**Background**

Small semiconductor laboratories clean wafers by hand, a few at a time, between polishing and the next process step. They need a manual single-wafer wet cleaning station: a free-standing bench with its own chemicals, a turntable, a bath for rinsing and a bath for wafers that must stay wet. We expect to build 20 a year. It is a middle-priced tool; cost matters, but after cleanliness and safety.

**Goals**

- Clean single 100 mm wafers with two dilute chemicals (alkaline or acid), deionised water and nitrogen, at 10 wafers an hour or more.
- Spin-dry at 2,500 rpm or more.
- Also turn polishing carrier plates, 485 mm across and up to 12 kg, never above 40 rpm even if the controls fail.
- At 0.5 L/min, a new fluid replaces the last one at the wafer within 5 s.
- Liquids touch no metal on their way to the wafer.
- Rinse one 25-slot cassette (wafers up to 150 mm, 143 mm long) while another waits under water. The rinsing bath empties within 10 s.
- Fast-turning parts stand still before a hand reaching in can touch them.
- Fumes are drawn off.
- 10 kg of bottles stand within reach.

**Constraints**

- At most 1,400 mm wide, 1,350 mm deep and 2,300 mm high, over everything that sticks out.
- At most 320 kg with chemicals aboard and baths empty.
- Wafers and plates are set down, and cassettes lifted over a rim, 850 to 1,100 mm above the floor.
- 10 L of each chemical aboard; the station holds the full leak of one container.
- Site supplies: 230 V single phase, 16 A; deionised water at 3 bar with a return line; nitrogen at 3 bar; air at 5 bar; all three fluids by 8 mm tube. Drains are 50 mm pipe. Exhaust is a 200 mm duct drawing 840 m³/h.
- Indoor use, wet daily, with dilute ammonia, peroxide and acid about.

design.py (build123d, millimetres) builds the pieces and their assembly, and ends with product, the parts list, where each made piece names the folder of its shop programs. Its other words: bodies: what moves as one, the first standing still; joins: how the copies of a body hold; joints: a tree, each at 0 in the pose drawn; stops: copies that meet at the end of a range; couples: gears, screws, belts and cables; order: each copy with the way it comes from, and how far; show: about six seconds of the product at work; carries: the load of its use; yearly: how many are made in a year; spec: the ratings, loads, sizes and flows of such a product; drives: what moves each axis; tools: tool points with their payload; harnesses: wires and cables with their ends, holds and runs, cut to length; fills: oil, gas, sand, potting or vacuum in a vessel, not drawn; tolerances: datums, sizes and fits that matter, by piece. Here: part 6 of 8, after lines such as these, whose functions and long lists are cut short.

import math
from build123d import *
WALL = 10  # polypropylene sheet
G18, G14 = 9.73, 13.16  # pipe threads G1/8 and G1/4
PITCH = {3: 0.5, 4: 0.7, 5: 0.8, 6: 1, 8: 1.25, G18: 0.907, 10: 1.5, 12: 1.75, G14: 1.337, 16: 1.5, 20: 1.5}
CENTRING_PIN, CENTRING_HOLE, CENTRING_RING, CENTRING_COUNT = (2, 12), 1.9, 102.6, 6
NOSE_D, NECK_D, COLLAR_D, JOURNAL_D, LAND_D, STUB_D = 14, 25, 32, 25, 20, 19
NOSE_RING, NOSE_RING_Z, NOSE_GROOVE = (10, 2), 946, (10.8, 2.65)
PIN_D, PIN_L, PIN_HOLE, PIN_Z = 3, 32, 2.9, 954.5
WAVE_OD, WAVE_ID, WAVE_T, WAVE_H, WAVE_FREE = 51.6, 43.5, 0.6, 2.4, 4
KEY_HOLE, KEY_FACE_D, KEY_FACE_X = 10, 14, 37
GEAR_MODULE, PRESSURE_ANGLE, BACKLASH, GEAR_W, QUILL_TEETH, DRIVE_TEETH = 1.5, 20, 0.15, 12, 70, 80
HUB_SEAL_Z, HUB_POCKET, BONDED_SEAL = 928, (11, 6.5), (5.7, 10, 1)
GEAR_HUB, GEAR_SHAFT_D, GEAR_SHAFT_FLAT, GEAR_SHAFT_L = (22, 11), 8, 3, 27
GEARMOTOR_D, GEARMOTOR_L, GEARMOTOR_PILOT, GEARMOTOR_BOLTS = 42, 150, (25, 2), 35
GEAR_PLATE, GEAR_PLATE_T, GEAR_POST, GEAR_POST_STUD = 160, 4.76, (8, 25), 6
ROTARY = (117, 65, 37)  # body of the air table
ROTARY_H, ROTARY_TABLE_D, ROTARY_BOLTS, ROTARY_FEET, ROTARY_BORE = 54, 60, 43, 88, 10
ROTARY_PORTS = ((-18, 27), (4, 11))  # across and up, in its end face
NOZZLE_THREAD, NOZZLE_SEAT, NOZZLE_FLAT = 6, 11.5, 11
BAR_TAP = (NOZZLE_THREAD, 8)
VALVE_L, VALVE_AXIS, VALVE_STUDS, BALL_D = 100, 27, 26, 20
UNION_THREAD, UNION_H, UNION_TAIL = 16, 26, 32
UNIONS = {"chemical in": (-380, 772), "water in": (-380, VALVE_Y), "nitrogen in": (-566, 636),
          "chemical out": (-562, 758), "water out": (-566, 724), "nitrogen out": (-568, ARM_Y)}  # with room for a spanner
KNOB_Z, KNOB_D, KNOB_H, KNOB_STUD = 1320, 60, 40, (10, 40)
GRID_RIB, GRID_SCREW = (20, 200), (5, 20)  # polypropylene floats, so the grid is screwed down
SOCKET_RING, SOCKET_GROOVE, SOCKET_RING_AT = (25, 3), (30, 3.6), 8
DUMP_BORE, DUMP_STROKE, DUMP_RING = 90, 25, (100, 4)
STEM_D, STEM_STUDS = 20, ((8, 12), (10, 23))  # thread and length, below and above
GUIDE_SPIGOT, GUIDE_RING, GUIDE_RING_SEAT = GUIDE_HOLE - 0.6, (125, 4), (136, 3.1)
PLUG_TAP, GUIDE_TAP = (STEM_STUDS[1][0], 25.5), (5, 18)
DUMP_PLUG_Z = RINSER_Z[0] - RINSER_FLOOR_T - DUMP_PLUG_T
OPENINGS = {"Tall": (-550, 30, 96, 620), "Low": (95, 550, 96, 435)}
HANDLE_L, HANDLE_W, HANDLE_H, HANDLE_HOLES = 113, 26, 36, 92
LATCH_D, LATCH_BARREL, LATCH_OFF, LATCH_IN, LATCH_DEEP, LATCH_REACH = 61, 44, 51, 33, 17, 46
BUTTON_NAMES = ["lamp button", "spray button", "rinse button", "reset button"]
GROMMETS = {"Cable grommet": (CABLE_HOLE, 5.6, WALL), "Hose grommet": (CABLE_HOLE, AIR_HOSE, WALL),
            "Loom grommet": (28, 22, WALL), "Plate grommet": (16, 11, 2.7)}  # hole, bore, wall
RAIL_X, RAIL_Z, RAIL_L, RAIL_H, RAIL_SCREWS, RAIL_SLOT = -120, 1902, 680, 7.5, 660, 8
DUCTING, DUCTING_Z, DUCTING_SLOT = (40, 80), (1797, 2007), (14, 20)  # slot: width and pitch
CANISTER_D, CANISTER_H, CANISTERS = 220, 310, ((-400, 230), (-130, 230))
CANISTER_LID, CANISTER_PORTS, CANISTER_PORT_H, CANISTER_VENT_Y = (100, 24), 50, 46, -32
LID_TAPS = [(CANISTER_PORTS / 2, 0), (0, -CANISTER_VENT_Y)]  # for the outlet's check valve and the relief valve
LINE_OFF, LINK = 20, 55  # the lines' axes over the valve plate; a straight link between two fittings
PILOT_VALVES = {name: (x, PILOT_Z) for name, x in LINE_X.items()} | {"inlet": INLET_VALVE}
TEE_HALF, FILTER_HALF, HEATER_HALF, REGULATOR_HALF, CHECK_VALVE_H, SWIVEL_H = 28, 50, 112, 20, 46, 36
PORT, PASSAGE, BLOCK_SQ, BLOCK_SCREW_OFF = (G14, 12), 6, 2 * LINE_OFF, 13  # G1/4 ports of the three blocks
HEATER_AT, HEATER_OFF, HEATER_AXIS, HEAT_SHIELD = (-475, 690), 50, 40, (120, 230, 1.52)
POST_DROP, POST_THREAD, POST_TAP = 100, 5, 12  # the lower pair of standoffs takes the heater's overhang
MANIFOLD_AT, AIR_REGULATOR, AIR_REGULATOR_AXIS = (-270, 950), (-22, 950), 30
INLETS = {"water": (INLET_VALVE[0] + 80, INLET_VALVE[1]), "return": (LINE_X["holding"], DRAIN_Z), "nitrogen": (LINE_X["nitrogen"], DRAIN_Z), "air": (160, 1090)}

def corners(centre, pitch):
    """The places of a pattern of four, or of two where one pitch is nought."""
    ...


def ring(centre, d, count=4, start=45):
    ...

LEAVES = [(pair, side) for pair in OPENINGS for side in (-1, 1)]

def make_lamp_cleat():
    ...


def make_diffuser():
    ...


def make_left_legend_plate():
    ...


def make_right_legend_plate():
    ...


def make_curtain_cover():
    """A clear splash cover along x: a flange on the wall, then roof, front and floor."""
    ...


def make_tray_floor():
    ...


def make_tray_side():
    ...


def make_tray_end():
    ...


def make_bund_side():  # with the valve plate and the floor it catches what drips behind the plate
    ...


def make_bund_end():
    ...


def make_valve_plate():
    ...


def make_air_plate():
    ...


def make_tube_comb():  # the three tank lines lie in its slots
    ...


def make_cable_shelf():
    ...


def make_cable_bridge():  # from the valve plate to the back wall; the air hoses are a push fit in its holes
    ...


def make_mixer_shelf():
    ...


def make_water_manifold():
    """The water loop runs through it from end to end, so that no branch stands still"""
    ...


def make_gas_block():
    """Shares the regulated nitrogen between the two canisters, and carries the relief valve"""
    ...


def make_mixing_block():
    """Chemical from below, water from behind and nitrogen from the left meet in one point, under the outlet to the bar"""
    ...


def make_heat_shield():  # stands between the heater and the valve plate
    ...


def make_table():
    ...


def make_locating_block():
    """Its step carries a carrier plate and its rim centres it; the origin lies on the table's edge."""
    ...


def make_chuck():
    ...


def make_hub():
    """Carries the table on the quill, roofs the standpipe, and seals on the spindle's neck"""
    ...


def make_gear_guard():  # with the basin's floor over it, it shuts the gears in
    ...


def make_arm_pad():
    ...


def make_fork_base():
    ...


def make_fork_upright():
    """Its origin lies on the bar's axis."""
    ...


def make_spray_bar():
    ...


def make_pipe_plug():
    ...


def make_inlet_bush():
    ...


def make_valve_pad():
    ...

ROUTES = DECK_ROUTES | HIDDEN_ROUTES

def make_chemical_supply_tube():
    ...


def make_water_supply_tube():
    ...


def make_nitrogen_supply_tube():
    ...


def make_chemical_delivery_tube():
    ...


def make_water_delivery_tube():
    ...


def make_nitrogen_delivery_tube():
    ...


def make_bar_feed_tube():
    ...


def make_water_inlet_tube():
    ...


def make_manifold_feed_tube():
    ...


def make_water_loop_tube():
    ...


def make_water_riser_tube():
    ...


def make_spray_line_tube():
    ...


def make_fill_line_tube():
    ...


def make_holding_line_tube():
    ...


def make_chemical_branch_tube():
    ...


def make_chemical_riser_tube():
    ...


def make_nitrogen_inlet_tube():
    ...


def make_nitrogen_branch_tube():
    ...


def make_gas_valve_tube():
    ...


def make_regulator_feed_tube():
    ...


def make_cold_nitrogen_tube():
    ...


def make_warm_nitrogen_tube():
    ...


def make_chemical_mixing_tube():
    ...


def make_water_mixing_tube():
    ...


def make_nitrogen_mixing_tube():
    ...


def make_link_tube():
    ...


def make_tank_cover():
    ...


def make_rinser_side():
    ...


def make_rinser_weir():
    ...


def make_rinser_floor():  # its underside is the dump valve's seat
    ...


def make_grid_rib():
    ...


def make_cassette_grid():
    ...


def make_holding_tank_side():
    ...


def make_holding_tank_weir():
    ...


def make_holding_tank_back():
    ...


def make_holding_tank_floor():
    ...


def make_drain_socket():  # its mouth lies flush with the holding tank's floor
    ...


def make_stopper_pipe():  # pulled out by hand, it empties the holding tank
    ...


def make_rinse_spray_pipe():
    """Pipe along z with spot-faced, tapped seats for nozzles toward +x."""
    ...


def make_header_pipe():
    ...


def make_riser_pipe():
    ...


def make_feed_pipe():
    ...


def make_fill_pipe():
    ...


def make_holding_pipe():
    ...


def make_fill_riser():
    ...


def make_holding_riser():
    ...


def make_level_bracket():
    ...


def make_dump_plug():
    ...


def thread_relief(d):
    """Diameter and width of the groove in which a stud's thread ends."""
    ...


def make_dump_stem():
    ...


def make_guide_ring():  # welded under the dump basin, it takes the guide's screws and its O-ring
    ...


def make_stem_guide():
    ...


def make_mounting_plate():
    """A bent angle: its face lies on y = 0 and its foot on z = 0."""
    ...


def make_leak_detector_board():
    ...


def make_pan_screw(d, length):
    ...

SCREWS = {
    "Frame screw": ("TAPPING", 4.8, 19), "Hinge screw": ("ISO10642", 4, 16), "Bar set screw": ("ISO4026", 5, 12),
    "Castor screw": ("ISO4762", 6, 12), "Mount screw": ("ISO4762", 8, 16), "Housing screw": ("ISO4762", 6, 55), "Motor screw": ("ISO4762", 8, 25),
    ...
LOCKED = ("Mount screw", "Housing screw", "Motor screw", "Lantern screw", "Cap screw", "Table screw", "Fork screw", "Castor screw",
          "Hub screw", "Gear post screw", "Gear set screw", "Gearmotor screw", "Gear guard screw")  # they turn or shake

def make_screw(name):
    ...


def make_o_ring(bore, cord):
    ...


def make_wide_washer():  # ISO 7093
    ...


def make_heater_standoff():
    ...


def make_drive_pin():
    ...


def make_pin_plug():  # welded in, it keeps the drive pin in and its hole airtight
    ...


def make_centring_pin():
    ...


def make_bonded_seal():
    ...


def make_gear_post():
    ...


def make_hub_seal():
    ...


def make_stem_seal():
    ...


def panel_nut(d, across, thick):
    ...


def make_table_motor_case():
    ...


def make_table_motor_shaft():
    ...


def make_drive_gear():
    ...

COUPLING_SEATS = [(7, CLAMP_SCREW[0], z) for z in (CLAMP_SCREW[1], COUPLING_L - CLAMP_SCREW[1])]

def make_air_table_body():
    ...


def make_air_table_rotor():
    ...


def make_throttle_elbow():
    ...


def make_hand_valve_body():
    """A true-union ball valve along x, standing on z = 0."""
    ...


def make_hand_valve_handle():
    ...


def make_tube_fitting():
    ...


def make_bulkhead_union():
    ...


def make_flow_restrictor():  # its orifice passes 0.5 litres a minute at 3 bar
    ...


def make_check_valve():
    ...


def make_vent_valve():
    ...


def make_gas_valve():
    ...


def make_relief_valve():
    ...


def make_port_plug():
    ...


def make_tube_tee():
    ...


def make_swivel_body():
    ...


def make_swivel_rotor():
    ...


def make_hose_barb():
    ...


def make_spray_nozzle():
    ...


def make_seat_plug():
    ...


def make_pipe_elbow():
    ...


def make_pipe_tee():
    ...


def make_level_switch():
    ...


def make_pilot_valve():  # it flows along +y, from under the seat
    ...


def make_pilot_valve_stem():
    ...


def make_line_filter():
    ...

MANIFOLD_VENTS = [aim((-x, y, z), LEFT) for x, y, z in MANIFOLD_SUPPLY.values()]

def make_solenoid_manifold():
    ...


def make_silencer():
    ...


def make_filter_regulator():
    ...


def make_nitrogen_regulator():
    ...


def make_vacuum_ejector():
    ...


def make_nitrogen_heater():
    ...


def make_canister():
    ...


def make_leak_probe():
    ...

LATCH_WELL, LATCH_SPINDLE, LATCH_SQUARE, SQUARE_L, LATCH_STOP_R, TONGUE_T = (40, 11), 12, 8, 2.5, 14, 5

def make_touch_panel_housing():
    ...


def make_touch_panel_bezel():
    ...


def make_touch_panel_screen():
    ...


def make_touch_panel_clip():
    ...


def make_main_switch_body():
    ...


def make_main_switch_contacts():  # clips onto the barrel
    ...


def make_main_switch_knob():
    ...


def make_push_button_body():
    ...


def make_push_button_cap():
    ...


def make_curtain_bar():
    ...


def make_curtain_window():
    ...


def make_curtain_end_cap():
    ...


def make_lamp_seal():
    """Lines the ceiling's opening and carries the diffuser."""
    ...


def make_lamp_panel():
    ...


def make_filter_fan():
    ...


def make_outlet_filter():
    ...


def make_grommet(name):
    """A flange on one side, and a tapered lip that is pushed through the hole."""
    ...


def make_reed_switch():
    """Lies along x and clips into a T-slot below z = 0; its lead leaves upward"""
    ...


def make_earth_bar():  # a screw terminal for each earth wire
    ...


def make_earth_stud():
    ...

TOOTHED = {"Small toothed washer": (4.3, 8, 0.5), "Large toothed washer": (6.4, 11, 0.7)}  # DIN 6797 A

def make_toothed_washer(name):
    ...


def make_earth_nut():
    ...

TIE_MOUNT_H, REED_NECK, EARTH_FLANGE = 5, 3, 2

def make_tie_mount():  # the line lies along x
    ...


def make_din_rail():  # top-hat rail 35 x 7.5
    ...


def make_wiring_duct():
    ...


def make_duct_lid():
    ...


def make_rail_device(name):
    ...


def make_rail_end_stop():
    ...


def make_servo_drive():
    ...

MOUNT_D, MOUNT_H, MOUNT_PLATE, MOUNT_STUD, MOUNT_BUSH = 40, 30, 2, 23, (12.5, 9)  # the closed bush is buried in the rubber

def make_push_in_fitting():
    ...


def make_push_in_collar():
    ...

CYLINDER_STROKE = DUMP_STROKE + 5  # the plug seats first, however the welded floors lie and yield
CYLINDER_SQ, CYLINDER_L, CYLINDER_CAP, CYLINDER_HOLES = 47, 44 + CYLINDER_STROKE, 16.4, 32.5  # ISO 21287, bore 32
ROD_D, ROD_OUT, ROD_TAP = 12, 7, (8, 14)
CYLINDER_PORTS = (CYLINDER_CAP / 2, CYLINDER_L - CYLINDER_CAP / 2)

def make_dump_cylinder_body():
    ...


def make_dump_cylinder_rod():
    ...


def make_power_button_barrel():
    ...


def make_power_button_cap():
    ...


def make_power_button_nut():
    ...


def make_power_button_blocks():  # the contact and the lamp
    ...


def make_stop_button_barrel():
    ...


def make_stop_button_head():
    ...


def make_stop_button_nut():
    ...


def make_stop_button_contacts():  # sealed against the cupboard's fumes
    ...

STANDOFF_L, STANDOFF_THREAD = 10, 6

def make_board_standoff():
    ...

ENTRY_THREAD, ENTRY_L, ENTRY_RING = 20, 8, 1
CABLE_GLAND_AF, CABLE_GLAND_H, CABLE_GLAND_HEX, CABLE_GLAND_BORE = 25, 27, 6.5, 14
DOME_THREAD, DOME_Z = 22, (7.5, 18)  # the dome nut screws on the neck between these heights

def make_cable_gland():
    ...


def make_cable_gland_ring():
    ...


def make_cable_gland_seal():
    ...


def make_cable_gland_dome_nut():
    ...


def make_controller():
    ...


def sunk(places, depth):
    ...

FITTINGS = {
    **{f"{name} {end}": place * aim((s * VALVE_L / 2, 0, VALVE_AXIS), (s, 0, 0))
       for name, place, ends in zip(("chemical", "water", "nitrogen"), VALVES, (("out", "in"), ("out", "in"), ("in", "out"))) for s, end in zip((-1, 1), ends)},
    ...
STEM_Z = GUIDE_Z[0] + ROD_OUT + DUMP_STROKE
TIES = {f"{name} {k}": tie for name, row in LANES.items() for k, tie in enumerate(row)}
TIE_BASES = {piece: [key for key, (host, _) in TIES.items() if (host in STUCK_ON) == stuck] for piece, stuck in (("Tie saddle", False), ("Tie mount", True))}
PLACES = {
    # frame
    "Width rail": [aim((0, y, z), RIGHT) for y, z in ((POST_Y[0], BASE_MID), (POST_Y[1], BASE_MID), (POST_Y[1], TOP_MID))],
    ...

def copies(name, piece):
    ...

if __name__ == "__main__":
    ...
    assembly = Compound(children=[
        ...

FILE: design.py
        *copies("Gear post", make_gear_post()),  # Gear post
        *copies("Gear post screw", make_screw("Gear post screw")),  # Gear post screw
        *copies("Table motor case", make_table_motor_case()),  # Table motor case
        *copies("Table motor shaft", make_table_motor_shaft()),  # Table motor shaft
        *copies("Gearmotor screw", make_screw("Gearmotor screw")),  # Gearmotor screw
        *copies("Drive gear", make_drive_gear()),  # Drive gear
        *copies("Gear set screw", make_screw("Gear set screw")),  # Gear set screw
        *copies("Gear guard", make_gear_guard()),  # Gear guard
        *copies("Gear guard screw", make_screw("Gear guard screw")),  # Gear guard screw
        *copies("Hub", make_hub()),  # Hub
        *copies("Hub seal", make_hub_seal()),  # Hub seal
        *copies("Bonded seal", make_bonded_seal()),  # Bonded seal
        *copies("Hub screw", make_screw("Hub screw")),  # Hub screw
        *copies("Table", make_table()),  # Table
        *copies("Locating block", make_locating_block()),  # Locating block
        *copies("Table screw", make_screw("Table screw")),  # Table screw
        *copies("Wide washer", make_wide_washer()),  # Wide washer
        *copies("Nose O-ring", make_o_ring(*NOSE_RING)),  # Nose O-ring
        *copies("Chuck", make_chuck()),  # Chuck
        *copies("Centring pin", make_centring_pin()),  # Centring pin
        *copies("Drive pin", make_drive_pin()),  # Drive pin
        *copies("Pin plug", make_pin_plug()),  # Pin plug

        *copies("Push-in fitting", make_push_in_fitting()),  # Push-in fitting
        *copies("Push-in collar", make_push_in_collar()),  # Push-in collar
        *copies("Arm pad", make_arm_pad()),  # Arm pad
        *copies("Air table body", make_air_table_body()),  # Air table body
        *copies("Air table rotor", make_air_table_rotor()),  # Air table rotor
        *copies("Air table screw", make_screw("Air table screw")),  # Air table screw
        *copies("Throttle elbow", make_throttle_elbow()),  # Throttle elbow
        *copies("Fork base", make_fork_base()),  # Fork base
        *copies("Fork upright", make_fork_upright()),  # Fork upright
        *copies("Fork screw", make_screw("Fork screw")),  # Fork screw
        *copies("Bar set screw", make_screw("Bar set screw")),  # Bar set screw
        *copies("Spray bar", make_spray_bar()),  # Spray bar
        *copies("Seat plug", make_seat_plug()),  # Seat plug
        *copies("Inlet bush", make_inlet_bush()),  # Inlet bush
        *copies("Pipe plug", make_pipe_plug()),  # Pipe plug
        *copies("Spray nozzle", make_spray_nozzle()),  # Spray nozzle
        *copies("Mixer shelf", make_mixer_shelf()),  # Mixer shelf
        *copies("Mixing block", make_mixing_block()),  # Mixing block
        *copies("Mixer screw", make_screw("Mixer screw")),  # Mixer screw
        *copies("Swivel body", make_swivel_body()),  # Swivel body
        *copies("Swivel rotor", make_swivel_rotor()),  # Swivel rotor
        *copies("Check valve", make_check_valve()),  # Check valve
        *copies("Valve pad", make_valve_pad()),  # Valve pad
        *copies("Hand valve body", make_hand_valve_body()),  # Hand valve body
        *copies("Hand valve handle", make_hand_valve_handle()),  # Hand valve handle
        *copies("Valve screw", make_screw("Valve screw")),  # Valve screw
        *copies("Pad screw", make_screw("Pad screw")),  # Pad screw
        *copies("Tube fitting", make_tube_fitting()),  # Tube fitting
        *copies("Bulkhead union", make_bulkhead_union()),  # Bulkhead union
        *copies("Chemical supply tube", make_chemical_supply_tube()),  # Chemical supply tube
        *copies("Water supply tube", make_water_supply_tube()),  # Water supply tube
        *copies("Chemical delivery tube", make_chemical_delivery_tube()),  # Chemical delivery tube
        *copies("Water delivery tube", make_water_delivery_tube()),  # Water delivery tube
        *copies("Nitrogen supply tube", make_nitrogen_supply_tube()),  # Nitrogen supply tube
        *copies("Nitrogen delivery tube", make_nitrogen_delivery_tube()),  # Nitrogen delivery tube
        *copies("Bar feed tube", make_bar_feed_tube()),  # Bar feed tube
        *copies("Water loop tube", make_water_loop_tube()),  # Water loop tube
        *copies("Water inlet tube", make_water_inlet_tube()),  # Water inlet tube
        *copies("Manifold feed tube", make_manifold_feed_tube()),  # Manifold feed tube
        *copies("Water riser tube", make_water_riser_tube()),  # Water riser tube
        *copies("Spray line tube", make_spray_line_tube()),  # Spray line tube
        *copies("Fill line tube", make_fill_line_tube()),  # Fill line tube
        *copies("Holding line tube", make_holding_line_tube()),  # Holding line tube
        *copies("Chemical branch tube", make_chemical_branch_tube()),  # Chemical branch tube
        *copies("Chemical riser tube", make_chemical_riser_tube()),  # Chemical riser tube
        *copies("Nitrogen inlet tube", make_nitrogen_inlet_tube()),  # Nitrogen inlet tube
        *copies("Nitrogen branch tube", make_nitrogen_branch_tube()),  # Nitrogen branch tube
        *copies("Regulator feed tube", make_regulator_feed_tube()),  # Regulator feed tube
        *copies("Gas valve tube", make_gas_valve_tube()),  # Gas valve tube
        *copies("Cold nitrogen tube", make_cold_nitrogen_tube()),  # Cold nitrogen tube
        *copies("Warm nitrogen tube", make_warm_nitrogen_tube()),  # Warm nitrogen tube
        *copies("Chemical mixing tube", make_chemical_mixing_tube()),  # Chemical mixing tube
        *copies("Water mixing tube", make_water_mixing_tube()),  # Water mixing tube
        *copies("Nitrogen mixing tube", make_nitrogen_mixing_tube()),  # Nitrogen mixing tube
        *copies("Link tube", make_link_tube()),  # Link tube
        *copies("Tank cover", make_tank_cover()),  # Tank cover
        *copies("Rinser side", make_rinser_side()),  # Rinser side
        *copies("Rinser weir", make_rinser_weir()),  # Rinser weir
        *copies("Rinser floor", make_rinser_floor()),  # Rinser floor
        *copies("Grid rib", make_grid_rib()),  # Grid rib
        *copies("Cassette grid", make_cassette_grid()),  # Cassette grid
        *copies("Grid screw", make_pan_screw(*GRID_SCREW)),  # Grid screw
        *copies("Holding tank side", make_holding_tank_side()),  # Holding tank side
        *copies("Holding tank weir", make_holding_tank_weir()),  # Holding tank weir
        *copies("Holding tank back", make_holding_tank_back()),  # Holding tank back
        *copies("Holding tank floor", make_holding_tank_floor()),  # Holding tank floor
        *copies("Rinse spray pipe", make_rinse_spray_pipe()),  # Rinse spray pipe
        *copies("Pipe elbow", make_pipe_elbow()),  # Pipe elbow
        *copies("Pipe tee", make_pipe_tee()),  # Pipe tee
        *copies("Header pipe", make_header_pipe()),  # Header pipe
        *copies("Riser pipe", make_riser_pipe()),  # Riser pipe
        *copies("Feed pipe", make_feed_pipe()),  # Feed pipe
        *copies("Fill pipe", make_fill_pipe()),  # Fill pipe
        *copies("Fill riser", make_fill_riser()),  # Fill riser
        *copies("Holding pipe", make_holding_pipe()),  # Holding pipe
        *copies("Holding riser", make_holding_riser()),  # Holding riser
        *copies("Drain socket", make_drain_socket()),  # Drain socket
        *copies("Socket O-ring", make_o_ring(*SOCKET_RING)),  # Socket O-ring
        *copies("Stopper pipe", make_stopper_pipe()),  # Stopper pipe
        *copies("Level bracket", make_level_bracket()),  # Level bracket
        *copies("Level switch", make_level_switch()),  # Level switch
        *copies("Stem guide", make_stem_guide()),  # Stem guide
        *copies("Guide ring", make_guide_ring()),  # Guide ring
        *copies("Guide O-ring", make_o_ring(*GUIDE_RING)),  # Guide O-ring
        *copies("Guide screw", make_screw("Guide screw")),  # Guide screw
        *copies("Stem seal", make_stem_seal()),  # Stem seal
        *copies("Dump cylinder body", make_dump_cylinder_body()),  # Dump cylinder body
        *copies("Dump cylinder rod", make_dump_cylinder_rod()),  # Dump cylinder rod
        *copies("Cylinder screw", make_screw("Cylinder screw")),  # Cylinder screw
        *copies("Dump stem", make_dump_stem()),  # Dump stem
        *copies("Dump plug", make_dump_plug()),  # Dump plug
        *copies("Dump O-ring", make_o_ring(*DUMP_RING)),  # Dump O-ring
        *copies("Tray floor", make_tray_floor()),  # Tray floor
        *copies("Tray side", make_tray_side()),  # Tray side
        *copies("Tray end", make_tray_end()),  # Tray end
        *copies("Canister", make_canister()),  # Canister
        *copies("Leak probe", make_leak_probe()),  # Leak probe
        *copies("Bund side", make_bund_side()),  # Bund side
        *copies("Bund end", make_bund_end()),  # Bund end
        *copies("Valve plate", make_valve_plate()),  # Valve plate
        *copies("Pilot valve", make_pilot_valve()),  # Pilot valve
        *copies("Pilot valve stem", make_pilot_valve_stem()),  # Pilot valve stem
        *copies("Line filter", make_line_filter()),  # Line filter
        *copies("Tube tee", make_tube_tee()),  # Tube tee
        *copies("Water manifold", make_water_manifold()),  # Water manifold
        *copies("Port plug", make_port_plug()),  # Port plug
        *copies("Flow restrictor", make_flow_restrictor()),  # Flow restrictor
        *copies("Tube comb", make_tube_comb()),  # Tube comb
        *copies("Cable shelf", make_cable_shelf()),  # Cable shelf
        *copies("Cable bridge", make_cable_bridge()),  # Cable bridge
        *copies("Nitrogen regulator", make_nitrogen_regulator()),  # Nitrogen regulator
        *copies("Gas block", make_gas_block()),  # Gas block
        *copies("Relief valve", make_relief_valve()),  # Relief valve
        *copies("Vent valve", make_vent_valve()),  # Vent valve
        *copies("Gas valve", make_gas_valve()),  # Gas valve
        *copies("Block screw", make_screw("Block screw")),  # Block screw
        *copies("Air plate", make_air_plate()),  # Air plate
        *copies("Solenoid manifold", make_solenoid_manifold()),  # Solenoid manifold
        *copies("Silencer", make_silencer()),  # Silencer
        *copies("Filter regulator", make_filter_regulator()),  # Filter regulator
        *copies("Vacuum ejector", make_vacuum_ejector()),  # Vacuum ejector
        *copies("Nitrogen heater", make_nitrogen_heater()),  # Nitrogen heater
        *copies("Heater standoff", make_heater_standoff()),  # Heater standoff
        *copies("Heat shield", make_heat_shield()),  # Heat shield
        *copies("Unit screw", make_screw("Unit screw")),  # Unit screw
        *copies("Heater screw", make_screw("Heater screw")),  # Heater screw
        *copies("Hose barb", make_hose_barb()),  # Hose barb
        *copies("Tie saddle", make_tie_mount()),  # Tie saddle
        *copies("Curtain bar", make_curtain_bar()),  # Curtain bar
        *copies("Curtain window", make_curtain_window()),  # Curtain window
        *copies("Curtain end cap", make_curtain_end_cap()),  # Curtain end cap
        *copies("Curtain screw", make_screw("Curtain screw")),  # Curtain screw
        *copies("Curtain cover", make_curtain_cover()),  # Curtain cover
        *copies("Curtain cover screw", make_screw("Curtain cover screw")),  # Curtain cover screw
        *copies("Cable grommet", make_grommet("Cable grommet")),  # Cable grommet
        *copies("Touch panel housing", make_touch_panel_housing()),  # Touch panel housing
        *copies("Touch panel bezel", make_touch_panel_bezel()),  # Touch panel bezel
        *copies("Touch panel screen", make_touch_panel_screen()),  # Touch panel screen
        *copies("Touch panel clip", make_touch_panel_clip()),  # Touch panel clip
        *copies("Left legend plate", make_left_legend_plate()),  # Left legend plate
        *copies("Right legend plate", make_right_legend_plate()),  # Right legend plate
        *copies("Power button barrel", make_power_button_barrel()),  # Power button barrel
        *copies("Power button cap", make_power_button_cap()),  # Power button cap
        *copies("Power button nut", make_power_button_nut()),  # Power button nut
        *copies("Power button blocks", make_power_button_blocks()),  # Power button blocks
        *copies("Push button body", make_push_button_body()),  # Push button body
        *copies("Push button cap", make_push_button_cap()),  # Push button cap
        *copies("Push button nut", panel_nut(19, 22, 3)),  # Push button nut
        *copies("Stop button barrel", make_stop_button_barrel()),  # Stop button barrel
        *copies("Stop button head", make_stop_button_head()),  # Stop button head
        *copies("Stop button nut", make_stop_button_nut()),  # Stop button nut
        *copies("Stop button contacts", make_stop_button_contacts()),  # Stop button contacts
        *copies("Main switch body", make_main_switch_body()),  # Main switch body
        *copies("Main switch knob", make_main_switch_knob()),  # Main switch knob
        *copies("Main switch contacts", make_main_switch_contacts()),  # Main switch contacts
        *copies("Control nut", panel_nut(22, 27, 5)),  # Control nut
        *copies("Lamp seal", make_lamp_seal()),  # Lamp seal
        *copies("Diffuser", make_diffuser()),  # Diffuser
        *copies("Lamp panel", make_lamp_panel()),  # Lamp panel
        *copies("Lamp cleat", make_lamp_cleat()),  # Lamp cleat
        *copies("Head screw", make_screw("Head screw")),  # Head screw
        *copies("Mounting plate", make_mounting_plate()),  # Mounting plate
        *copies("DIN rail", make_din_rail()),  # DIN rail
        *copies("Wiring duct", make_wiring_duct()),  # Wiring duct
        *copies("Servo drive", make_servo_drive()),  # Servo drive
        *copies("Plate screw", make_screw("Plate screw")),  # Plate screw
        *copies("Duct lid", make_duct_lid()),  # Duct lid
        *copies("Earth stud", make_earth_stud()),  # Earth stud
        *copies("Earth nut", make_earth_nut()),  # Earth nut
        *copies("Earth bar", make_earth_bar()),  # Earth bar
        *copies("Earth bar screw", make_screw("Earth bar screw")),  # Earth bar screw
        *copies("Small toothed washer", make_toothed_washer("Small toothed washer")),  # Small toothed washer
        *copies("Large toothed washer", make_toothed_washer("Large toothed washer")),  # Large toothed washer
        *copies("Plate grommet", make_grommet("Plate grommet")),  # Plate grommet
        *copies("Hose grommet", make_grommet("Hose grommet")),  # Hose grommet
        *copies("Loom grommet", make_grommet("Loom grommet")),  # Loom grommet
        *copies("Reed switch", make_reed_switch()),  # Reed switch
        *copies("Rail end stop", make_rail_end_stop()),  # Rail end stop
        *copies("Contactor", make_rail_device("Contactor")),  # Contactor
        *copies("Power supply", make_rail_device("Power supply")),  # Power supply
        *copies("Controller", make_controller()),  # Controller
        *copies("Rail terminal", make_rail_device("Rail terminal")),  # Rail terminal
        *copies("Signal terminal", make_rail_device("Signal terminal")),  # Signal terminal
        *copies("Fuse terminal", make_rail_device("Fuse terminal")),  # Fuse terminal
        *copies("Leakage breaker", make_rail_device("Leakage breaker")),  # Leakage breaker
        *copies("Control breaker", make_rail_device("Control breaker")),  # Control breaker
        *copies("Heater relay", make_rail_device("Heater relay")),  # Heater relay
        *copies("Safety relay", make_rail_device("Safety relay")),  # Safety relay
        *copies("Input output module", make_rail_device("Input output module")),  # Input output module
        *copies("Board standoff", make_board_standoff()),  # Board standoff
        *copies("Leak detector board", make_leak_detector_board()),  # Leak detector board
        *copies("Board screw", make_screw("Board screw")),  # Board screw
        *copies("Tie mount", make_tie_mount()),  # Tie mount
        *copies("Filter fan", make_filter_fan()),  # Filter fan
        *copies("Outlet filter", make_outlet_filter()),  # Outlet filter
        *copies("Cable gland", make_cable_gland()),  # Cable gland
        *copies("Cable gland ring", make_cable_gland_ring()),  # Cable gland ring
        *copies("Cable gland seal", make_cable_gland_seal()),  # Cable gland seal
        *copies("Cable gland dome nut", make_cable_gland_dome_nut()),  # Cable gland dome nut
    ])


# ---- The product


def one(name, *numbers):
    return [f"{name}-{n}" for n in numbers]


def every(*names):
    """All copies of each piece."""
    return [c for name in names for c in (one(name, *range(1, len(PLACES[name]) + 1)) if name in PLACES else [name])]


def made(material, finish, *names, **more):
    return {name: {"folder": name.lower().replace(" ", "_"), "material": material, "finish": finish, **more} for name in names}


def bought(what, material, finish, grams, *threads, **more):
    return {"bought": what, "material": material, "finish": finish, "grams": grams, **({"threads": list(threads)} if threads else {}), **more}


def thread(male, d, pitch, start, end):
    return {"male": male, "d": d, "pitch": pitch, "from": list(start), "to": list(end)}


def male(d, pitch, z0, z1):
    return thread(True, d, pitch, (0, 0, z0), (0, 0, z1))


def female(d, pitch, z0, z1, at=(0, 0)):
    return thread(False, d, pitch, (*at, z0), (*at, z1))


def joined(how, first, *others):
    return [[a, b, how] for a in every(first) for b in every(*others)]


def paired(how, firsts, seconds):
    return [[a, b, how] for a, b in zip(every(*firsts), every(*seconds), strict=True)]


def put(way, travel, *names):
    return {"put": every(*names), "from": list(way), "travel": travel}


def led(path, *names):
    return {"put": every(*names), "path": [list(move) for move in path]}


def group(name, first, *steps):
    return {"group": name, "steps": [{"put": every(*first)}, *steps]}


def gland(n):
    return [f"Cable gland{part}-{n}" for part in ("", " ring", " seal", " dome nut")]


def push_in(n):
    return [f"Push-in {part}-{n}" for part in ("fitting", "collar")]


def numbered(piece, places, *names):
    """The copies that stand at these named places."""
    return one(piece, *[list(places).index(name) + 1 for name in names])


def fittings(*names):
    return numbered("Tube fitting", FITTINGS, *names)


def unions(*names):
    return numbered("Bulkhead union", [*UNIONS, *INLETS], *names)


def pilots(*names):
    return numbered("Pilot valve", PILOT_VALVES, *names)


def tie_base(key):
    return next(numbered(piece, keys, key)[0] for piece, keys in TIE_BASES.items() if key in keys)


def saddles(*faces):
    """The saddles or mounts on these faces."""
    return [tie_base(key) for key, (host, place) in TIES.items() if any(host == on and outward(place) == list(normal) for on, normal, _ in faces)]


def saddle_steps(*faces):
    return [put(face[1], 30, *saddles(face)) for face in faces]


def place_of(copy):
    piece, _, n = copy.rpartition("-")
    return PLACES[piece][int(n) - 1]


def point(copy, z):
    """A point on the copy's own axis."""
    return list((place_of(copy) * Pos(0, 0, z)).position)


def set_on(*names):
    """A step for each copy, along its own axis."""
    return [put(outward(place_of(copy)), 30, copy) for copy in every(*names)]


def outward(place):
    return [round(v, 6) for v in place.z_axis.direction]


def pivot(name, on, place, limits, kind="hinge", **more):
    return {"name": name, "type": kind, "on": on, "moves": name, "at": list(place.position), "axis": outward(place), **({"range": list(limits)} if limits else {}), **more}


WHITE, TAN, CREAM, NAVY, RED = "#eeefec plastic", "#b9ab88 plastic", "#eadcbb plastic", "#2c4660 plastic", "#d8323e plastic"
STAINLESS, GREY, BLACK = "stainless steel", "light grey plastic", "black plastic"
CASTOR = "levelling castor, wheel 50, plate 73 x 73, 250 kg"
MOUNT = "rubber buffer mount 40 x 30 M8, stud 23 mm and tapped hole"
MOTOR = "AC servo motor 100 flange, 1 kW, 3000 rpm, with encoder, plain shaft"
GEARMOTOR = "geared DC motor 42, 24 V 12 W, 1:120, 26 rpm, 3.3 N m, shaft 8 with a flat, spring-applied brake"
THIN_BEARING = "sealed stainless thin-section ball bearing 6813-2RS, 65 x 85 x 10"
AIR_TABLE = "pneumatic rotary table actuator size 20, rack and pinion, hollow shaft, 1.8 N m at 5 bar"
CYLINDER = f"compact air cylinder 32 x {CYLINDER_STROKE}, inside thread M8"
PUSH_IN = "push-in pneumatic fitting G1/8, 6 mm tube, straight, 10 bar"
GLAND = "nylon gland M20, tightened on a cable of 8.5, IP68"
HAND_VALVE = "PP-H ball valve DN 8, G1/4, PTFE seats, 10 bar"
PILOT_VALVE = "PFA diaphragm valve, air to open, spring to shut, piston 32, 8 mm tube, 5 bar"
SWIVEL = "PVDF swivel fitting G1/4, 8 mm tube, FFKM seals, 6 bar"
HINGE = "PP cabinet hinge 42 x 46"
LATCH = "PP flush quarter-turn latch 61"
TOUCH = "touch panel 7 inch, cut-out 192 x 138, 24 V 6 W"
CURTAIN = "light curtain bar, 30 mm resolution, 270 high, type 4, 24 V"
POWER = "industrial push button 22 mm, latching, flush, 1 NO, lit 24 V"
BUTTON = "panel push button 19 mm, momentary, raised, 5 A"
STOP = "emergency stop button 22 mm, 40 mm head, twist release, 2 NC in a sealed block with its lead"
ISOLATOR = "rotary main switch 20 A, 2-pole, for a 22 mm hole"
DUCT_KIT = "slotted wiring duct {} x {}, {} long".format(*DUCTING, RAIL_L)
RAIL_GEAR = {"Leakage breaker": ("residual current circuit breaker 2-pole C16 30 mA", 200), "Control breaker": ("circuit breaker 1-pole C4", 70),
             "Contactor": ("contactor 3-pole 20 A AC-1 with a mirror contact, coil 24 V DC", 130), "Heater relay": ("rail solid-state relay 230 V 10 A, input 24 V", 150),
             "Power supply": ("rail power supply 24 V 5 A 120 W", 432), "Safety relay": ("safety relay, 2 in, 2 instant and 2 delayed out, 22.5 wide, 24 V", 180),
             "Controller": ("PLC CPU, 14 in, 10 out 2 A, two Ethernet ports, 110 wide, 24 V", 415), "Input output module": ("PLC module, 8 in, 16 out 2 A, 45 wide, 24 V", 210),
             "Rail terminal": ("rail terminal 2.5 mm2 24 A", 7.3), "Fuse terminal": ("rail fuse terminal with a fuse 5 x 20, 2 A", 20),
             "Signal terminal": ("push-in rail terminal 1.5 mm2 17 A, 3.5 wide, twin entry", 4), "Rail end stop": ("snap-on end stop for a 35 mm rail, 9.5 wide", 9)}

PIECES = {
    **made("stainless steel 304", STAINLESS, "Width rail", "Base rail", "Depth rail", "Rear post", "Bay post", "Short post", "Spindle rail", "Valve plate rail",
           "Basin rail", "Head rail", "Castor pad", "Mount tab", "Spindle plate", "Gear plate", "Heat shield"),
    **made("PP", WHITE, "Floor", "Left side", "Right side", "Front panel", "Fascia", "Roof", "Ceiling", "Back wall", "Rear panel", "Roof hatch", "Service cover",
           "Electrics cover", "Column front", "Column side", "Shelf", "Shelf lip", "Gusset", "Lamp cleat", "Plenum front", "Plenum floor", "Grille", "Grille strip",
           "Damper", "Damper boss", "Damper rail", "Exhaust duct", "Switch pad", "Divider", "Splash wall", "Basin floor", "Basin wall", "Standpipe", "Deck bearer", "Cover bearer", "Deck panel",
           "Rear deck", "Dump floor", "Tall left door", "Tall right door", "Low left door", "Low right door", "Tall meeting strip", "Low meeting strip", "Door stop", "Door switch pad",
           "Table", "Gear guard", "Locating block", "Arm pad", "Fork base", "Fork upright", "Valve pad", "Tank cover", "Rinser side", "Rinser weir", "Rinser floor",
           "Grid rib", "Cassette grid", "Holding tank side", "Holding tank weir", "Holding tank back", "Holding tank floor", "Level bracket", "Stem guide", "Guide ring",
           "Tray floor", "Tray side", "Tray end", "Valve plate", "Bund side", "Bund end", "Air plate", "Tube comb", "Cable shelf", "Cable bridge", "Mixer shelf",
           "Gas block", "Drain socket"),
    **made("PP", TAN, "Spray bar", "Inlet bush", "Pipe plug", "Rinse spray pipe", "Header pipe", "Riser pipe", "Feed pipe", "Basin downpipe", "Dump downpipe",
           "Basin drain pipe", "Dump drain pipe", "Fill pipe", "Fill riser", "Holding pipe", "Holding riser", "Stopper pipe"),
    **made("PP", WHITE, "Dump plug", threads=[female(PLUG_TAP[0], PITCH[PLUG_TAP[0]], 0, PLUG_TAP[1])]),
    **made("PVDF", WHITE, "Dump stem", threads=[male(d, PITCH[d], shoulder + way * thread_relief(d)[1], shoulder + way * long)
                                                for (d, long), shoulder, way in zip(STEM_STUDS, (0, DUMP_PLUG_Z - STEM_Z), (-1, 1))]),
    **made("PFA", "#e2e4e4 plastic", *ROUTES, "Link tube", flexible=True),
    **made("stainless steel 316", STAINLESS, "Spindle shaft", "Hub", "Bearing spacer"),
    **made("aluminium 6061-T6", "aluminium", "Spindle housing", "Spindle cap", "Vacuum gland", "Motor lantern", "Table quill"),
    **made("PVDF", WHITE, "Chuck", "Water manifold", "Mixing block"),
    **made("acrylic", "clear", "Curtain cover"),
    **made("acrylic", "#dfe6e6 plastic", "Diffuser"),
    **made("acrylic", "#12a5d0 plastic", "Left legend plate", "Right legend plate"),
    **made("galvanised steel DX51D", "zinc steel", "Mounting plate"),
    **made("FR4", "green plastic", "Leak detector board"),
    **{name: {"bought": f"{standard} {'' if standard == 'TAPPING' else 'M'}{d}x{length}" + " with thread lock patch" * (name in LOCKED), "finish": STAINLESS}
       for name, (standard, d, length) in SCREWS.items()},
    "Bearing inner ring": {"bought": "BEARING 6205"},
    "Bearing outer ring": {"bought": "BEARING 6205"},
    "Nose O-ring": {"bought": "ORING {}x{}".format(*NOSE_RING), "material": "rubber FKM"},
    "Dump O-ring": {"bought": "ORING {}x{}".format(*DUMP_RING), "material": "rubber FKM"},
    "Guide O-ring": {"bought": "ORING {}x{}".format(*GUIDE_RING), "material": "rubber FKM"},
    "Grid screw": bought("PVDF pan head screw M{} x {}".format(*GRID_SCREW), "PVDF", WHITE, 1, male(GRID_SCREW[0], PITCH[GRID_SCREW[0]], 0, -GRID_SCREW[1])),
    "Socket O-ring": {"bought": "ORING {}x{}".format(*SOCKET_RING), "material": "rubber FKM"},
    "Drive pin": {"bought": f"ISO2338 {PIN_D}x{PIN_L}", "finish": STAINLESS},
    "Pin plug": bought("PVDF welding rod 3, cut off flush", "PVDF", WHITE, 0.05),
    "Wide washer": bought("wide washer 6.4 x 18 x 1.6, ISO 7093", "stainless steel 316", STAINLESS, 2.8),
    "Heater standoff": bought("stainless hexagon standoff M5 x 50 + 10", "stainless steel 304", STAINLESS, 22,
                              male(POST_THREAD, PITCH[POST_THREAD], 0, -WALL), female(POST_THREAD, PITCH[POST_THREAD], HEATER_OFF, HEATER_OFF - POST_TAP)),
    "Centring pin": bought("PEEK pin {} x {}, coned".format(*CENTRING_PIN), "PEEK", CREAM, 0.05),
    "Bonded seal": bought("bonded sealing washer M5, {} x {} x {}, stainless and FKM".format(*BONDED_SEAL), "stainless steel 316", STAINLESS, 0.35),
    "Table bearing inner ring": bought(THIN_BEARING, "stainless steel 440C", STAINLESS, 50),
    "Table bearing outer ring": bought(THIN_BEARING, "stainless steel 440C", STAINLESS, 80),
    "Table motor case": bought(GEARMOTOR, "steel", "black paint", 820, *[female(4, 0.7, 0, -8, at) for at in ring((0, 0), GEARMOTOR_BOLTS)]),
    "Table motor shaft": bought(GEARMOTOR, "steel C45", "steel", 18),
    "Drive gear": bought(f"acetal spur gear on a stainless hub, module {GEAR_MODULE}, {DRIVE_TEETH} teeth, {GEAR_W} wide, bore {GEAR_SHAFT_D}", "POM", WHITE, 250,
                         thread(False, 4, 0.7, (GEAR_HUB[0] / 2, 0, -GEAR_HUB[1] / 2), (GEAR_SHAFT_D / 2, 0, -GEAR_HUB[1] / 2))),
    "Gear post": bought("stainless hexagon standoff M5 x 25 + 6", "stainless steel 304", STAINLESS, 10,
                        male(POST_THREAD, PITCH[POST_THREAD], 0, -GEAR_POST_STUD), female(POST_THREAD, PITCH[POST_THREAD], GEAR_POST[1], GEAR_POST[1] - POST_TAP)),
    "Bearing nut": bought("precision lock nut M25 x 1.5, 38 x 12, radial screws", "alloy steel 42CrMo4", "blackened steel", 57, female(JOURNAL_D, 1.5, 0, 12)),
    "Hub seal": bought("rotary shaft seal 25 x 35 x 7, stainless spring, fkm", "rubber FKM", "black rubber", 7),
    "Wave washer": bought(f"wave spring washer for bearing 6205, 51.6 x 43.5 x 0.6, {WAVE_FREE} high when free, 100 N at {WAVE_H}", "spring steel", "bright steel", 2.85, flexible=True),
    "Vacuum seal": bought("rotary shaft seal 20 x 35 x 7, short pressure lip for 3 bar, fkm", "rubber FKM", "black rubber", 10),
    "Stem seal": bought("rod seal 20 x 28 x 5, u-cup, fkm", "rubber FKM", "black rubber", 2),
    "Coupling": bought("clamp-hub bellows coupling 55 x 69, bores 19, M6 clamp screws, 30 N m", "aluminium hubs, stainless steel bellows", "aluminium", 330,
                       *[thread(False, 6, 1, (-0.5, y, z), (-16, y, z)) for _, y, z in COUPLING_SEATS]),
    "Lantern plug": bought("slotted nylon blanking plug M10 x 5", "PA6", BLACK, 0.8, male(KEY_HOLE, PITCH[KEY_HOLE], 0, -5)),
    "Tube plug": bought("ribbed PE plug for square tube 38.1 x 1.5", "PE", BLACK, 8),
    "Castor body": bought(CASTOR, "aluminium", "ivory paint", 560),
    "Castor wheel": bought(CASTOR, "PA6", BLACK, 50),
    "Castor foot": bought(CASTOR, "stainless steel 304", STAINLESS, 190),
    "Mount stud plate": bought(MOUNT, "zinc steel", "zinc steel", 28, male(8, 1.25, 0, -MOUNT_STUD)),
    "Mount rubber": bought(MOUNT, "rubber, 55 shore a", "black rubber", 37, flexible=True),
    "Mount nut plate": bought(MOUNT, "zinc steel", "zinc steel", 22, female(8, 1.25, MOUNT_H, MOUNT_H - 8)),
    "Spin motor case": bought(MOTOR, "aluminium and steel", "black paint", 3132),
    "Spin motor shaft": bought(MOTOR, "steel C45", "steel", 468),
    "Air table body": bought(AIR_TABLE, "aluminium", "aluminium", 830, *[thread(False, 5, 0.8, (-ROTARY[0] / 2, y, z), (6 - ROTARY[0] / 2, y, z)) for y, z in ROTARY_PORTS]),
    "Air table rotor": bought(AIR_TABLE, "aluminium", "dark grey paint", 160, *[female(6, 1, ROTARY_H, ROTARY_H - 8.9, at) for at in ring((0, 0), ROTARY_BOLTS)]),
    "Throttle elbow": bought("one-way throttle elbow M5, 4 mm tube", "PBT", BLACK, 8, male(5, 0.8, 0, -4)),
    "Dump cylinder body": bought(CYLINDER, "aluminium", "aluminium", 300, *[thread(False, G18, 0.907, (0, -CYLINDER_SQ / 2, z), (0, 7.5 - CYLINDER_SQ / 2, z)) for z in CYLINDER_PORTS]),
    "Dump cylinder rod": bought(CYLINDER, "stainless steel", STAINLESS, 56, female(8, 1.25, CYLINDER_L + ROD_OUT, CYLINDER_L + ROD_OUT - ROD_TAP[1])),
    "Push-in fitting": bought(PUSH_IN, "brass", "nickel", 14, male(G18, 0.907, 0, -6)),
    "Push-in collar": bought(PUSH_IN, "POM", BLACK, 0.26),
    "Hand valve body": bought(HAND_VALVE, "PP", "#cfc3a3 plastic", 120, *[thread(False, G14, 1.337, (s * VALVE_L / 2, 0, VALVE_AXIS), (s * (VALVE_L / 2 - 11), 0, VALVE_AXIS)) for s in (-1, 1)],
                              *[female(4, 0.7, 0, 8, at) for at in corners((0, 0), (VALVE_STUDS, 0))]),
    "Hand valve handle": bought(HAND_VALVE, "PP", RED, 35),
    "Tube fitting": bought("PVDF compression fitting G1/4, 8 mm tube", "PVDF", "#ece7d8 plastic", 13, male(G14, 1.337, 0, -10)),
    "Bulkhead union": bought("PFA bulkhead compression union M16 x 1.5, 8 mm tube", "PFA", WHITE, 20, male(UNION_THREAD, 1.5, 0, -WALL - 4)),
    "Swivel body": bought(SWIVEL, "PVDF", WHITE, 7, male(G14, 1.337, 0, -10)),
    "Swivel rotor": bought(SWIVEL, "PVDF", WHITE, 9),
    "Tube tee": bought("PFA compression tee, 8 mm tube", "PFA", WHITE, 28),
    "Check valve": bought("PVDF check valve G1/4, 8 mm tube, reversible insert, PEEK spring, opens at 0.1 bar", "PVDF", "#ece7d8 plastic", 19, male(G14, 1.337, 0, -10)),
    "Flow restrictor": bought("PVDF orifice fitting G1/4, 8 mm tube, orifice 0.8", "PVDF", "#ece7d8 plastic", 13, male(G14, 1.337, 0, -10)),
    "Port plug": bought("PVDF hexagon plug G1/4 with FKM seal", "PVDF", "#ece7d8 plastic", 6, male(G14, 1.337, 0, -10)),
    "Relief valve": bought("relief valve G1/4, set to 1.8 bar", "stainless steel 316", STAINLESS, 55, male(G14, 1.337, 0, -10)),
    "Line filter": bought("PFA in-line filter capsule, PTFE membrane 0.1 micron, 8 mm tube", "PFA", WHITE, 85),
    "Hose barb": bought("PP hose barb M5, for 4 mm hose", "PP", WHITE, 0.3, male(5, 0.8, 0, -5)),
    "Spray nozzle": bought("PVDF flat fan nozzle M6", "PVDF", WHITE, 1, male(NOZZLE_THREAD, 1, 0, -4)),
    "Seat plug": bought("PVDF hexagon plug M6 with FKM seal", "PVDF", WHITE, 1, male(NOZZLE_THREAD, 1, 0, 1 - BAR_TAP[1])),
    "Drain elbow": bought("PP-H socket elbow 50", "PP", TAN, 110),
    "Pipe elbow": bought("PP-H socket elbow 25", "PP", TAN, 20),
    "Pipe tee": bought("PP-H socket tee 25", "PP", TAN, 28),
    "Level switch": bought("PP float level switch M20, stem 300, 24 V", "PP", WHITE, 60, male(20, 1.5, 0, -12)),
    "Pilot valve": bought(PILOT_VALVE, "PFA", WHITE, 250),
    "Pilot valve stem": bought(PILOT_VALVE, "PTFE", WHITE, 3),
    "Solenoid manifold": bought("pneumatic valve manifold, two 5/3 closed-centre and eight 3/2 solenoid valves, 24 V 1 W each", "aluminium", "aluminium", 1200,
                                *[thread(False, G18, 0.907, vent.position, floor.position) for vent, floor in zip(MANIFOLD_VENTS, sunk(MANIFOLD_VENTS, 7))]),
    **{name: bought(what, "aluminium", "grey paint", grams, *[thread(False, G14, 1.337, (s * REGULATOR_HALF, 0, axis), (s * (REGULATOR_HALF - 11), 0, axis)) for s in (-1, 1)])
       for name, what, grams, axis in (("Filter regulator", "air filter-regulator G1/4 with gauge", 280, AIR_REGULATOR_AXIS),
                                       ("Nitrogen regulator", "self-relieving pressure regulator G1/4 with reverse flow, 0 to 2 bar, with gauge", 220, LINE_OFF))},
    "Silencer": bought("porous PE exhaust silencer G1/8", "PE", WHITE, 2, male(G18, 0.907, 0, -6)),
    "Vacuum ejector": bought("vacuum ejector with water trap, vacuum switch and release valve, 24 V, 88 kPa", "PBT", GREY, 260),
    "Nitrogen heater": bought("in-line gas heater 230 V 500 W with thermostat and thermal fuse", "stainless steel 316", STAINLESS, 1200),
    "Exhaust switch": bought("differential air pressure switch 20 to 200 Pa", "PC", GREY, 150),
    "Canister": bought("PVDF pressure canister 10 L, 2 bar, with dip tube and vent button", "PVDF", WHITE, 3200,
                       *[female(G14, 1.337, CANISTER_H + CANISTER_LID[1], CANISTER_H + CANISTER_LID[1] - PORT[1], at) for at in LID_TAPS]),
    "Gas valve": bought("3/2 solenoid valve, vents its outlet when off, 8 mm tube, 24 V 2 W, 6 bar", "PPS", BLACK, 140),
    "Vent valve": bought("PVDF quick-exhaust valve G1/4, 8 mm tube, FKM shuttle", "PVDF", "#ece7d8 plastic", 19, male(G14, 1.337, 0, -10)),
    "Leak probe": bought("conductive leak probe 40, two electrodes", "PP", "grey plastic", 40),
    "Hinge fixed leaf": bought(HINGE, "PP", NAVY, 7),
    "Hinge door leaf": bought(HINGE, "PP", NAVY, 6),
    "Door handle": bought("PP bow handle 113, holes 92, M5", "PP", NAVY, 38, *[female(5, 0.8, 0, 12, at) for at in corners((0, 0), (0, HANDLE_HOLES))]),
    "Latch cup": bought(LATCH, "PP", CREAM, 14, male(LATCH_BARREL, 1.5, 0, -LATCH_DEEP)),
    "Latch rotor": bought(LATCH, "PP", CREAM, 6, female(4, 0.7, -LATCH_DEEP - 2.6, 1.1 - LATCH_WELL[1])),
    "Latch tongue": bought("glass-filled PP latch tongue 46, square 8", "PP-GF30", CREAM, 6),
    "Latch nut": bought("PP lock nut M44 x 1.5", "PP", CREAM, 4, female(LATCH_BARREL, 1.5, 0, -6)),
    "Damper knob": bought("PP star knob 60, M10x40 stud", "PP", NAVY, 46, male(KNOB_STUD[0], 1.5, 0, -KNOB_STUD[1])),
    "Touch panel housing": bought(TOUCH, "PC-ABS V0", "dark grey plastic", 640),
    "Touch panel bezel": bought(TOUCH, "PC-ABS V0", "#b9b9b0 plastic", 30),
    "Touch panel screen": bought(TOUCH, "glass", "#8f9999 plastic", 50),
    "Touch panel clip": bought("panel mounting clip with jack screw", "PA6", BLACK, 5),
    "Power button barrel": bought(POWER, "PA66", "chrome", 12, male(22, 1.5, -1, -14)),
    "Power button nut": bought(POWER, "PA66", "grey plastic", 3, female(22, 1.5, -2, -7)),
    "Power button blocks": bought(POWER, "PA66", "grey plastic", 30),
    "Power button cap": bought(POWER, "PC", "#22c0a0 plastic", 3),

    "Push button body": bought(BUTTON, "stainless steel 304", STAINLESS, 22, male(19, 1, 0, -16)),
    "Push button cap": bought(BUTTON, "stainless steel 304", STAINLESS, 4),
    "Push button nut": bought("lock nut M19 x 1", "brass", "nickel", 4, female(19, 1, 0, -3)),
    "Stop button barrel": bought(STOP, "PA6", "yellow plastic", 14, male(22, 1.5, -13, -0.5)),
    "Stop button nut": bought(STOP, "PA6", "grey plastic", 4, female(22, 1.5, -8, -2)),
    "Stop button contacts": bought(STOP, "PA6", "grey plastic", 28),
    "Stop button head": bought(STOP, "PA6", "red plastic", 14),
    "Main switch body": bought(ISOLATOR, "PA6", "yellow plastic", 22, male(22, 1.5, 0, -20)),
    "Main switch knob": bought(ISOLATOR, "PA6", "red plastic", 10),
    "Main switch contacts": bought(ISOLATOR, "PA6", "grey plastic", 60),
    "Control nut": bought("lock nut M22 x 1.5", "PA6", "grey plastic", 3, female(22, 1.5, 0, -5)),
    "Curtain bar": bought(CURTAIN, "aluminium", "#d2a74e paint", 280),
    "Curtain window": bought(CURTAIN, "acrylic", BLACK, 10),
    "Curtain end cap": bought(CURTAIN, "PA6", "#c0284a plastic", 15),
    **{name: bought("rubber grommet, hole {}, bore {}, wall {}".format(*sizes), "rubber EPDM", "black rubber", grams) for (name, sizes), grams in zip(GROMMETS.items(), (1, 1, 5, 1.5))},
    "Reed switch": bought("clip-in reed switch for a T-slot, 24 V, IP67, 3 m lead", "PBT", BLACK, 1),
    "Door switch": bought("coded magnetic door switch 88 x 25 x 13, 24 V 0.4 A, IP67, 5 m lead", "PBT", "red plastic", 45),
    "Door magnet": bought("coded actuating magnet 88 x 25 x 13", "PBT", "red plastic", 40),
    "Earth bar": bought("tinned brass earth terminal bar, 6 ways, 4 mm2", "brass", "nickel", 65),
    "Earth stud": bought("flanged weld stud M6 x 16, stainless", "stainless steel 304", STAINLESS, 5.5, male(6, 1, EARTH_FLANGE, 16)),
    "Earth nut": {"bought": "ISO4032 M6", "finish": STAINLESS},
    **{name: bought("toothed lock washer {} x {} x {}, DIN 6797 A".format(*sizes), "stainless steel 304", STAINLESS, grams) for (name, sizes), grams in zip(TOOTHED.items(), (0.1, 0.25))},
    "Lamp seal": bought("EPDM glazing frame, Z section, 840 x 260", "rubber EPDM", "dark grey rubber", 200),
    "Lamp panel": bought("LED panel lamp 880 x 300, 24 V 30 W", "aluminium", "white paint", 1600),
    "Filter fan": bought("cabinet filter fan, cut-out 124, 55 m3/h, 230 V 19 W", "ABS V0", GREY, 1000),
    "Outlet filter": bought("cabinet outlet filter, cut-out 124", "ABS V0", GREY, 200),
    "Cable gland": bought(GLAND, "PA6", GREY, 6.5, male(ENTRY_THREAD, 1.5, ENTRY_RING, -ENTRY_L), male(DOME_THREAD, 1.5, CABLE_GLAND_HEX, DOME_Z[1] - 1)),
    "Cable gland ring": bought(GLAND, "rubber", "black rubber", 0.2),
    "Cable gland seal": bought(GLAND, "rubber", "black rubber", 3),
    "Cable gland dome nut": bought(GLAND, "PA6", GREY, 4.2, female(DOME_THREAD, 1.5, *DOME_Z)),
    "Tie mount": bought("self-adhesive cable tie mount 19 x 19", "PA66", WHITE, 1),
    "Tie saddle": bought("PP weld-on cable tie saddle 19 x 19", "PP", WHITE, 0.6),
    "DIN rail": bought(f"top-hat rail 35 x 7.5, {RAIL_L} long", "zinc steel", "zinc steel", 235),
    "Wiring duct": bought(DUCT_KIT, "PVC", "grey plastic", 170),
    "Duct lid": bought(f"lid for a {DUCT_KIT}", "PVC", "grey plastic", 55, flexible=True),
    "Servo drive": bought("servo drive 1 kW, 230 V, safe torque off, 70 x 168 x 180", "PC-ABS V0", "dark grey plastic", 1600),
    "Board standoff": bought("male-female hexagon standoff M3 x 10 + 6, 5.5 across flats, brass", "brass", "nickel", 2.3,
                             male(3, 0.5, -0.75, -STANDOFF_THREAD), female(3, 0.5, STANDOFF_L, STANDOFF_L - STANDOFF_THREAD)),
    **{name: bought(what, "PA6-GF30 V0", GREY, grams) for name, (what, grams) in RAIL_GEAR.items()},
}

DOORS = ["Tall left door", "Tall right door", "Low left door", "Low right door"]
DOOR_SWING = (180, 169, 168, 180)
LATCH_NAMES = [f"{pair.lower()} {end} latch" for pair in OPENINGS for end in ("lower", "upper")]
VALVE_NAMES = ["chemical valve", "water valve", "nitrogen valve"]

BODIES = {
    "cabinet": every("Width rail"),  # the spindle yields on its rubber mounts, the float rises, and the castors roll once their feet are up
    "spin": every("Spindle shaft", "Bearing inner ring", "Bearing spacer", "Bearing nut", "Coupling", "Coupling screw", "Spin motor shaft",
                  "Nose O-ring", "Chuck", "Centring pin", "Drive pin", "Pin plug"),
    "table": every("Table quill", "Table bearing outer ring", "Hub", "Hub seal", "Bonded seal", "Hub screw", "Table", "Locating block", "Table screw", *one("Wide washer", 1, 2, 3, 4)),
    "table motor": every("Table motor shaft", "Drive gear", "Gear set screw"),
    "swing": every("Air table rotor", "Fork base", "Fork upright", "Fork screw", "Bar set screw", "Spray bar", "Seat plug", "Spray nozzle-1",
                   *fittings("bar"), "Bar feed tube", "Swivel rotor", *one("Wide washer", 5, 6, 7, 8)),
    "dump": every("Dump cylinder rod", "Dump stem", "Dump plug", "Dump O-ring"),
    **{f"{name} feed": one("Pilot valve stem", n) for n, name in enumerate(PILOT_VALVES, 1)},
    "stopper": every("Stopper pipe"),
    "damper": every("Damper", "Damper boss"),
    "damper knob": every("Damper knob"),
    **{name.lower(): every(name, f"Door handle-{k + 1}", *one("Hinge screw", *range(4 * k + 1, 4 * k + 5)))
       + [c for piece in ("Hinge door leaf", "Handle screw") for c in one(piece, 2 * k + 1, 2 * k + 2)]
       + (every(f"{pair} meeting strip") if side > 0 else one("Latch cup", k + 1, k + 2) + one("Latch nut", k + 1, k + 2))
       + every("Door switch pad-2", "Door magnet", *one("Door switch screw", 3, 4)) * (k == 0)
       for k, (name, (pair, side)) in enumerate(zip(DOORS, LEAVES))},
    **{name: [f"Latch {part}-{n}" for part in ("rotor", "tongue", "screw")] for n, name in enumerate(LATCH_NAMES, 1)},
    **{name: one("Hand valve handle", n) for n, name in enumerate(VALVE_NAMES, 1)},
    **{name: one("Push button cap", n) for n, name in enumerate(BUTTON_NAMES, 1)},
    "power button": every("Power button cap"),
    "stop button": every("Stop button head"),
    "main switch": every("Main switch knob"),
}
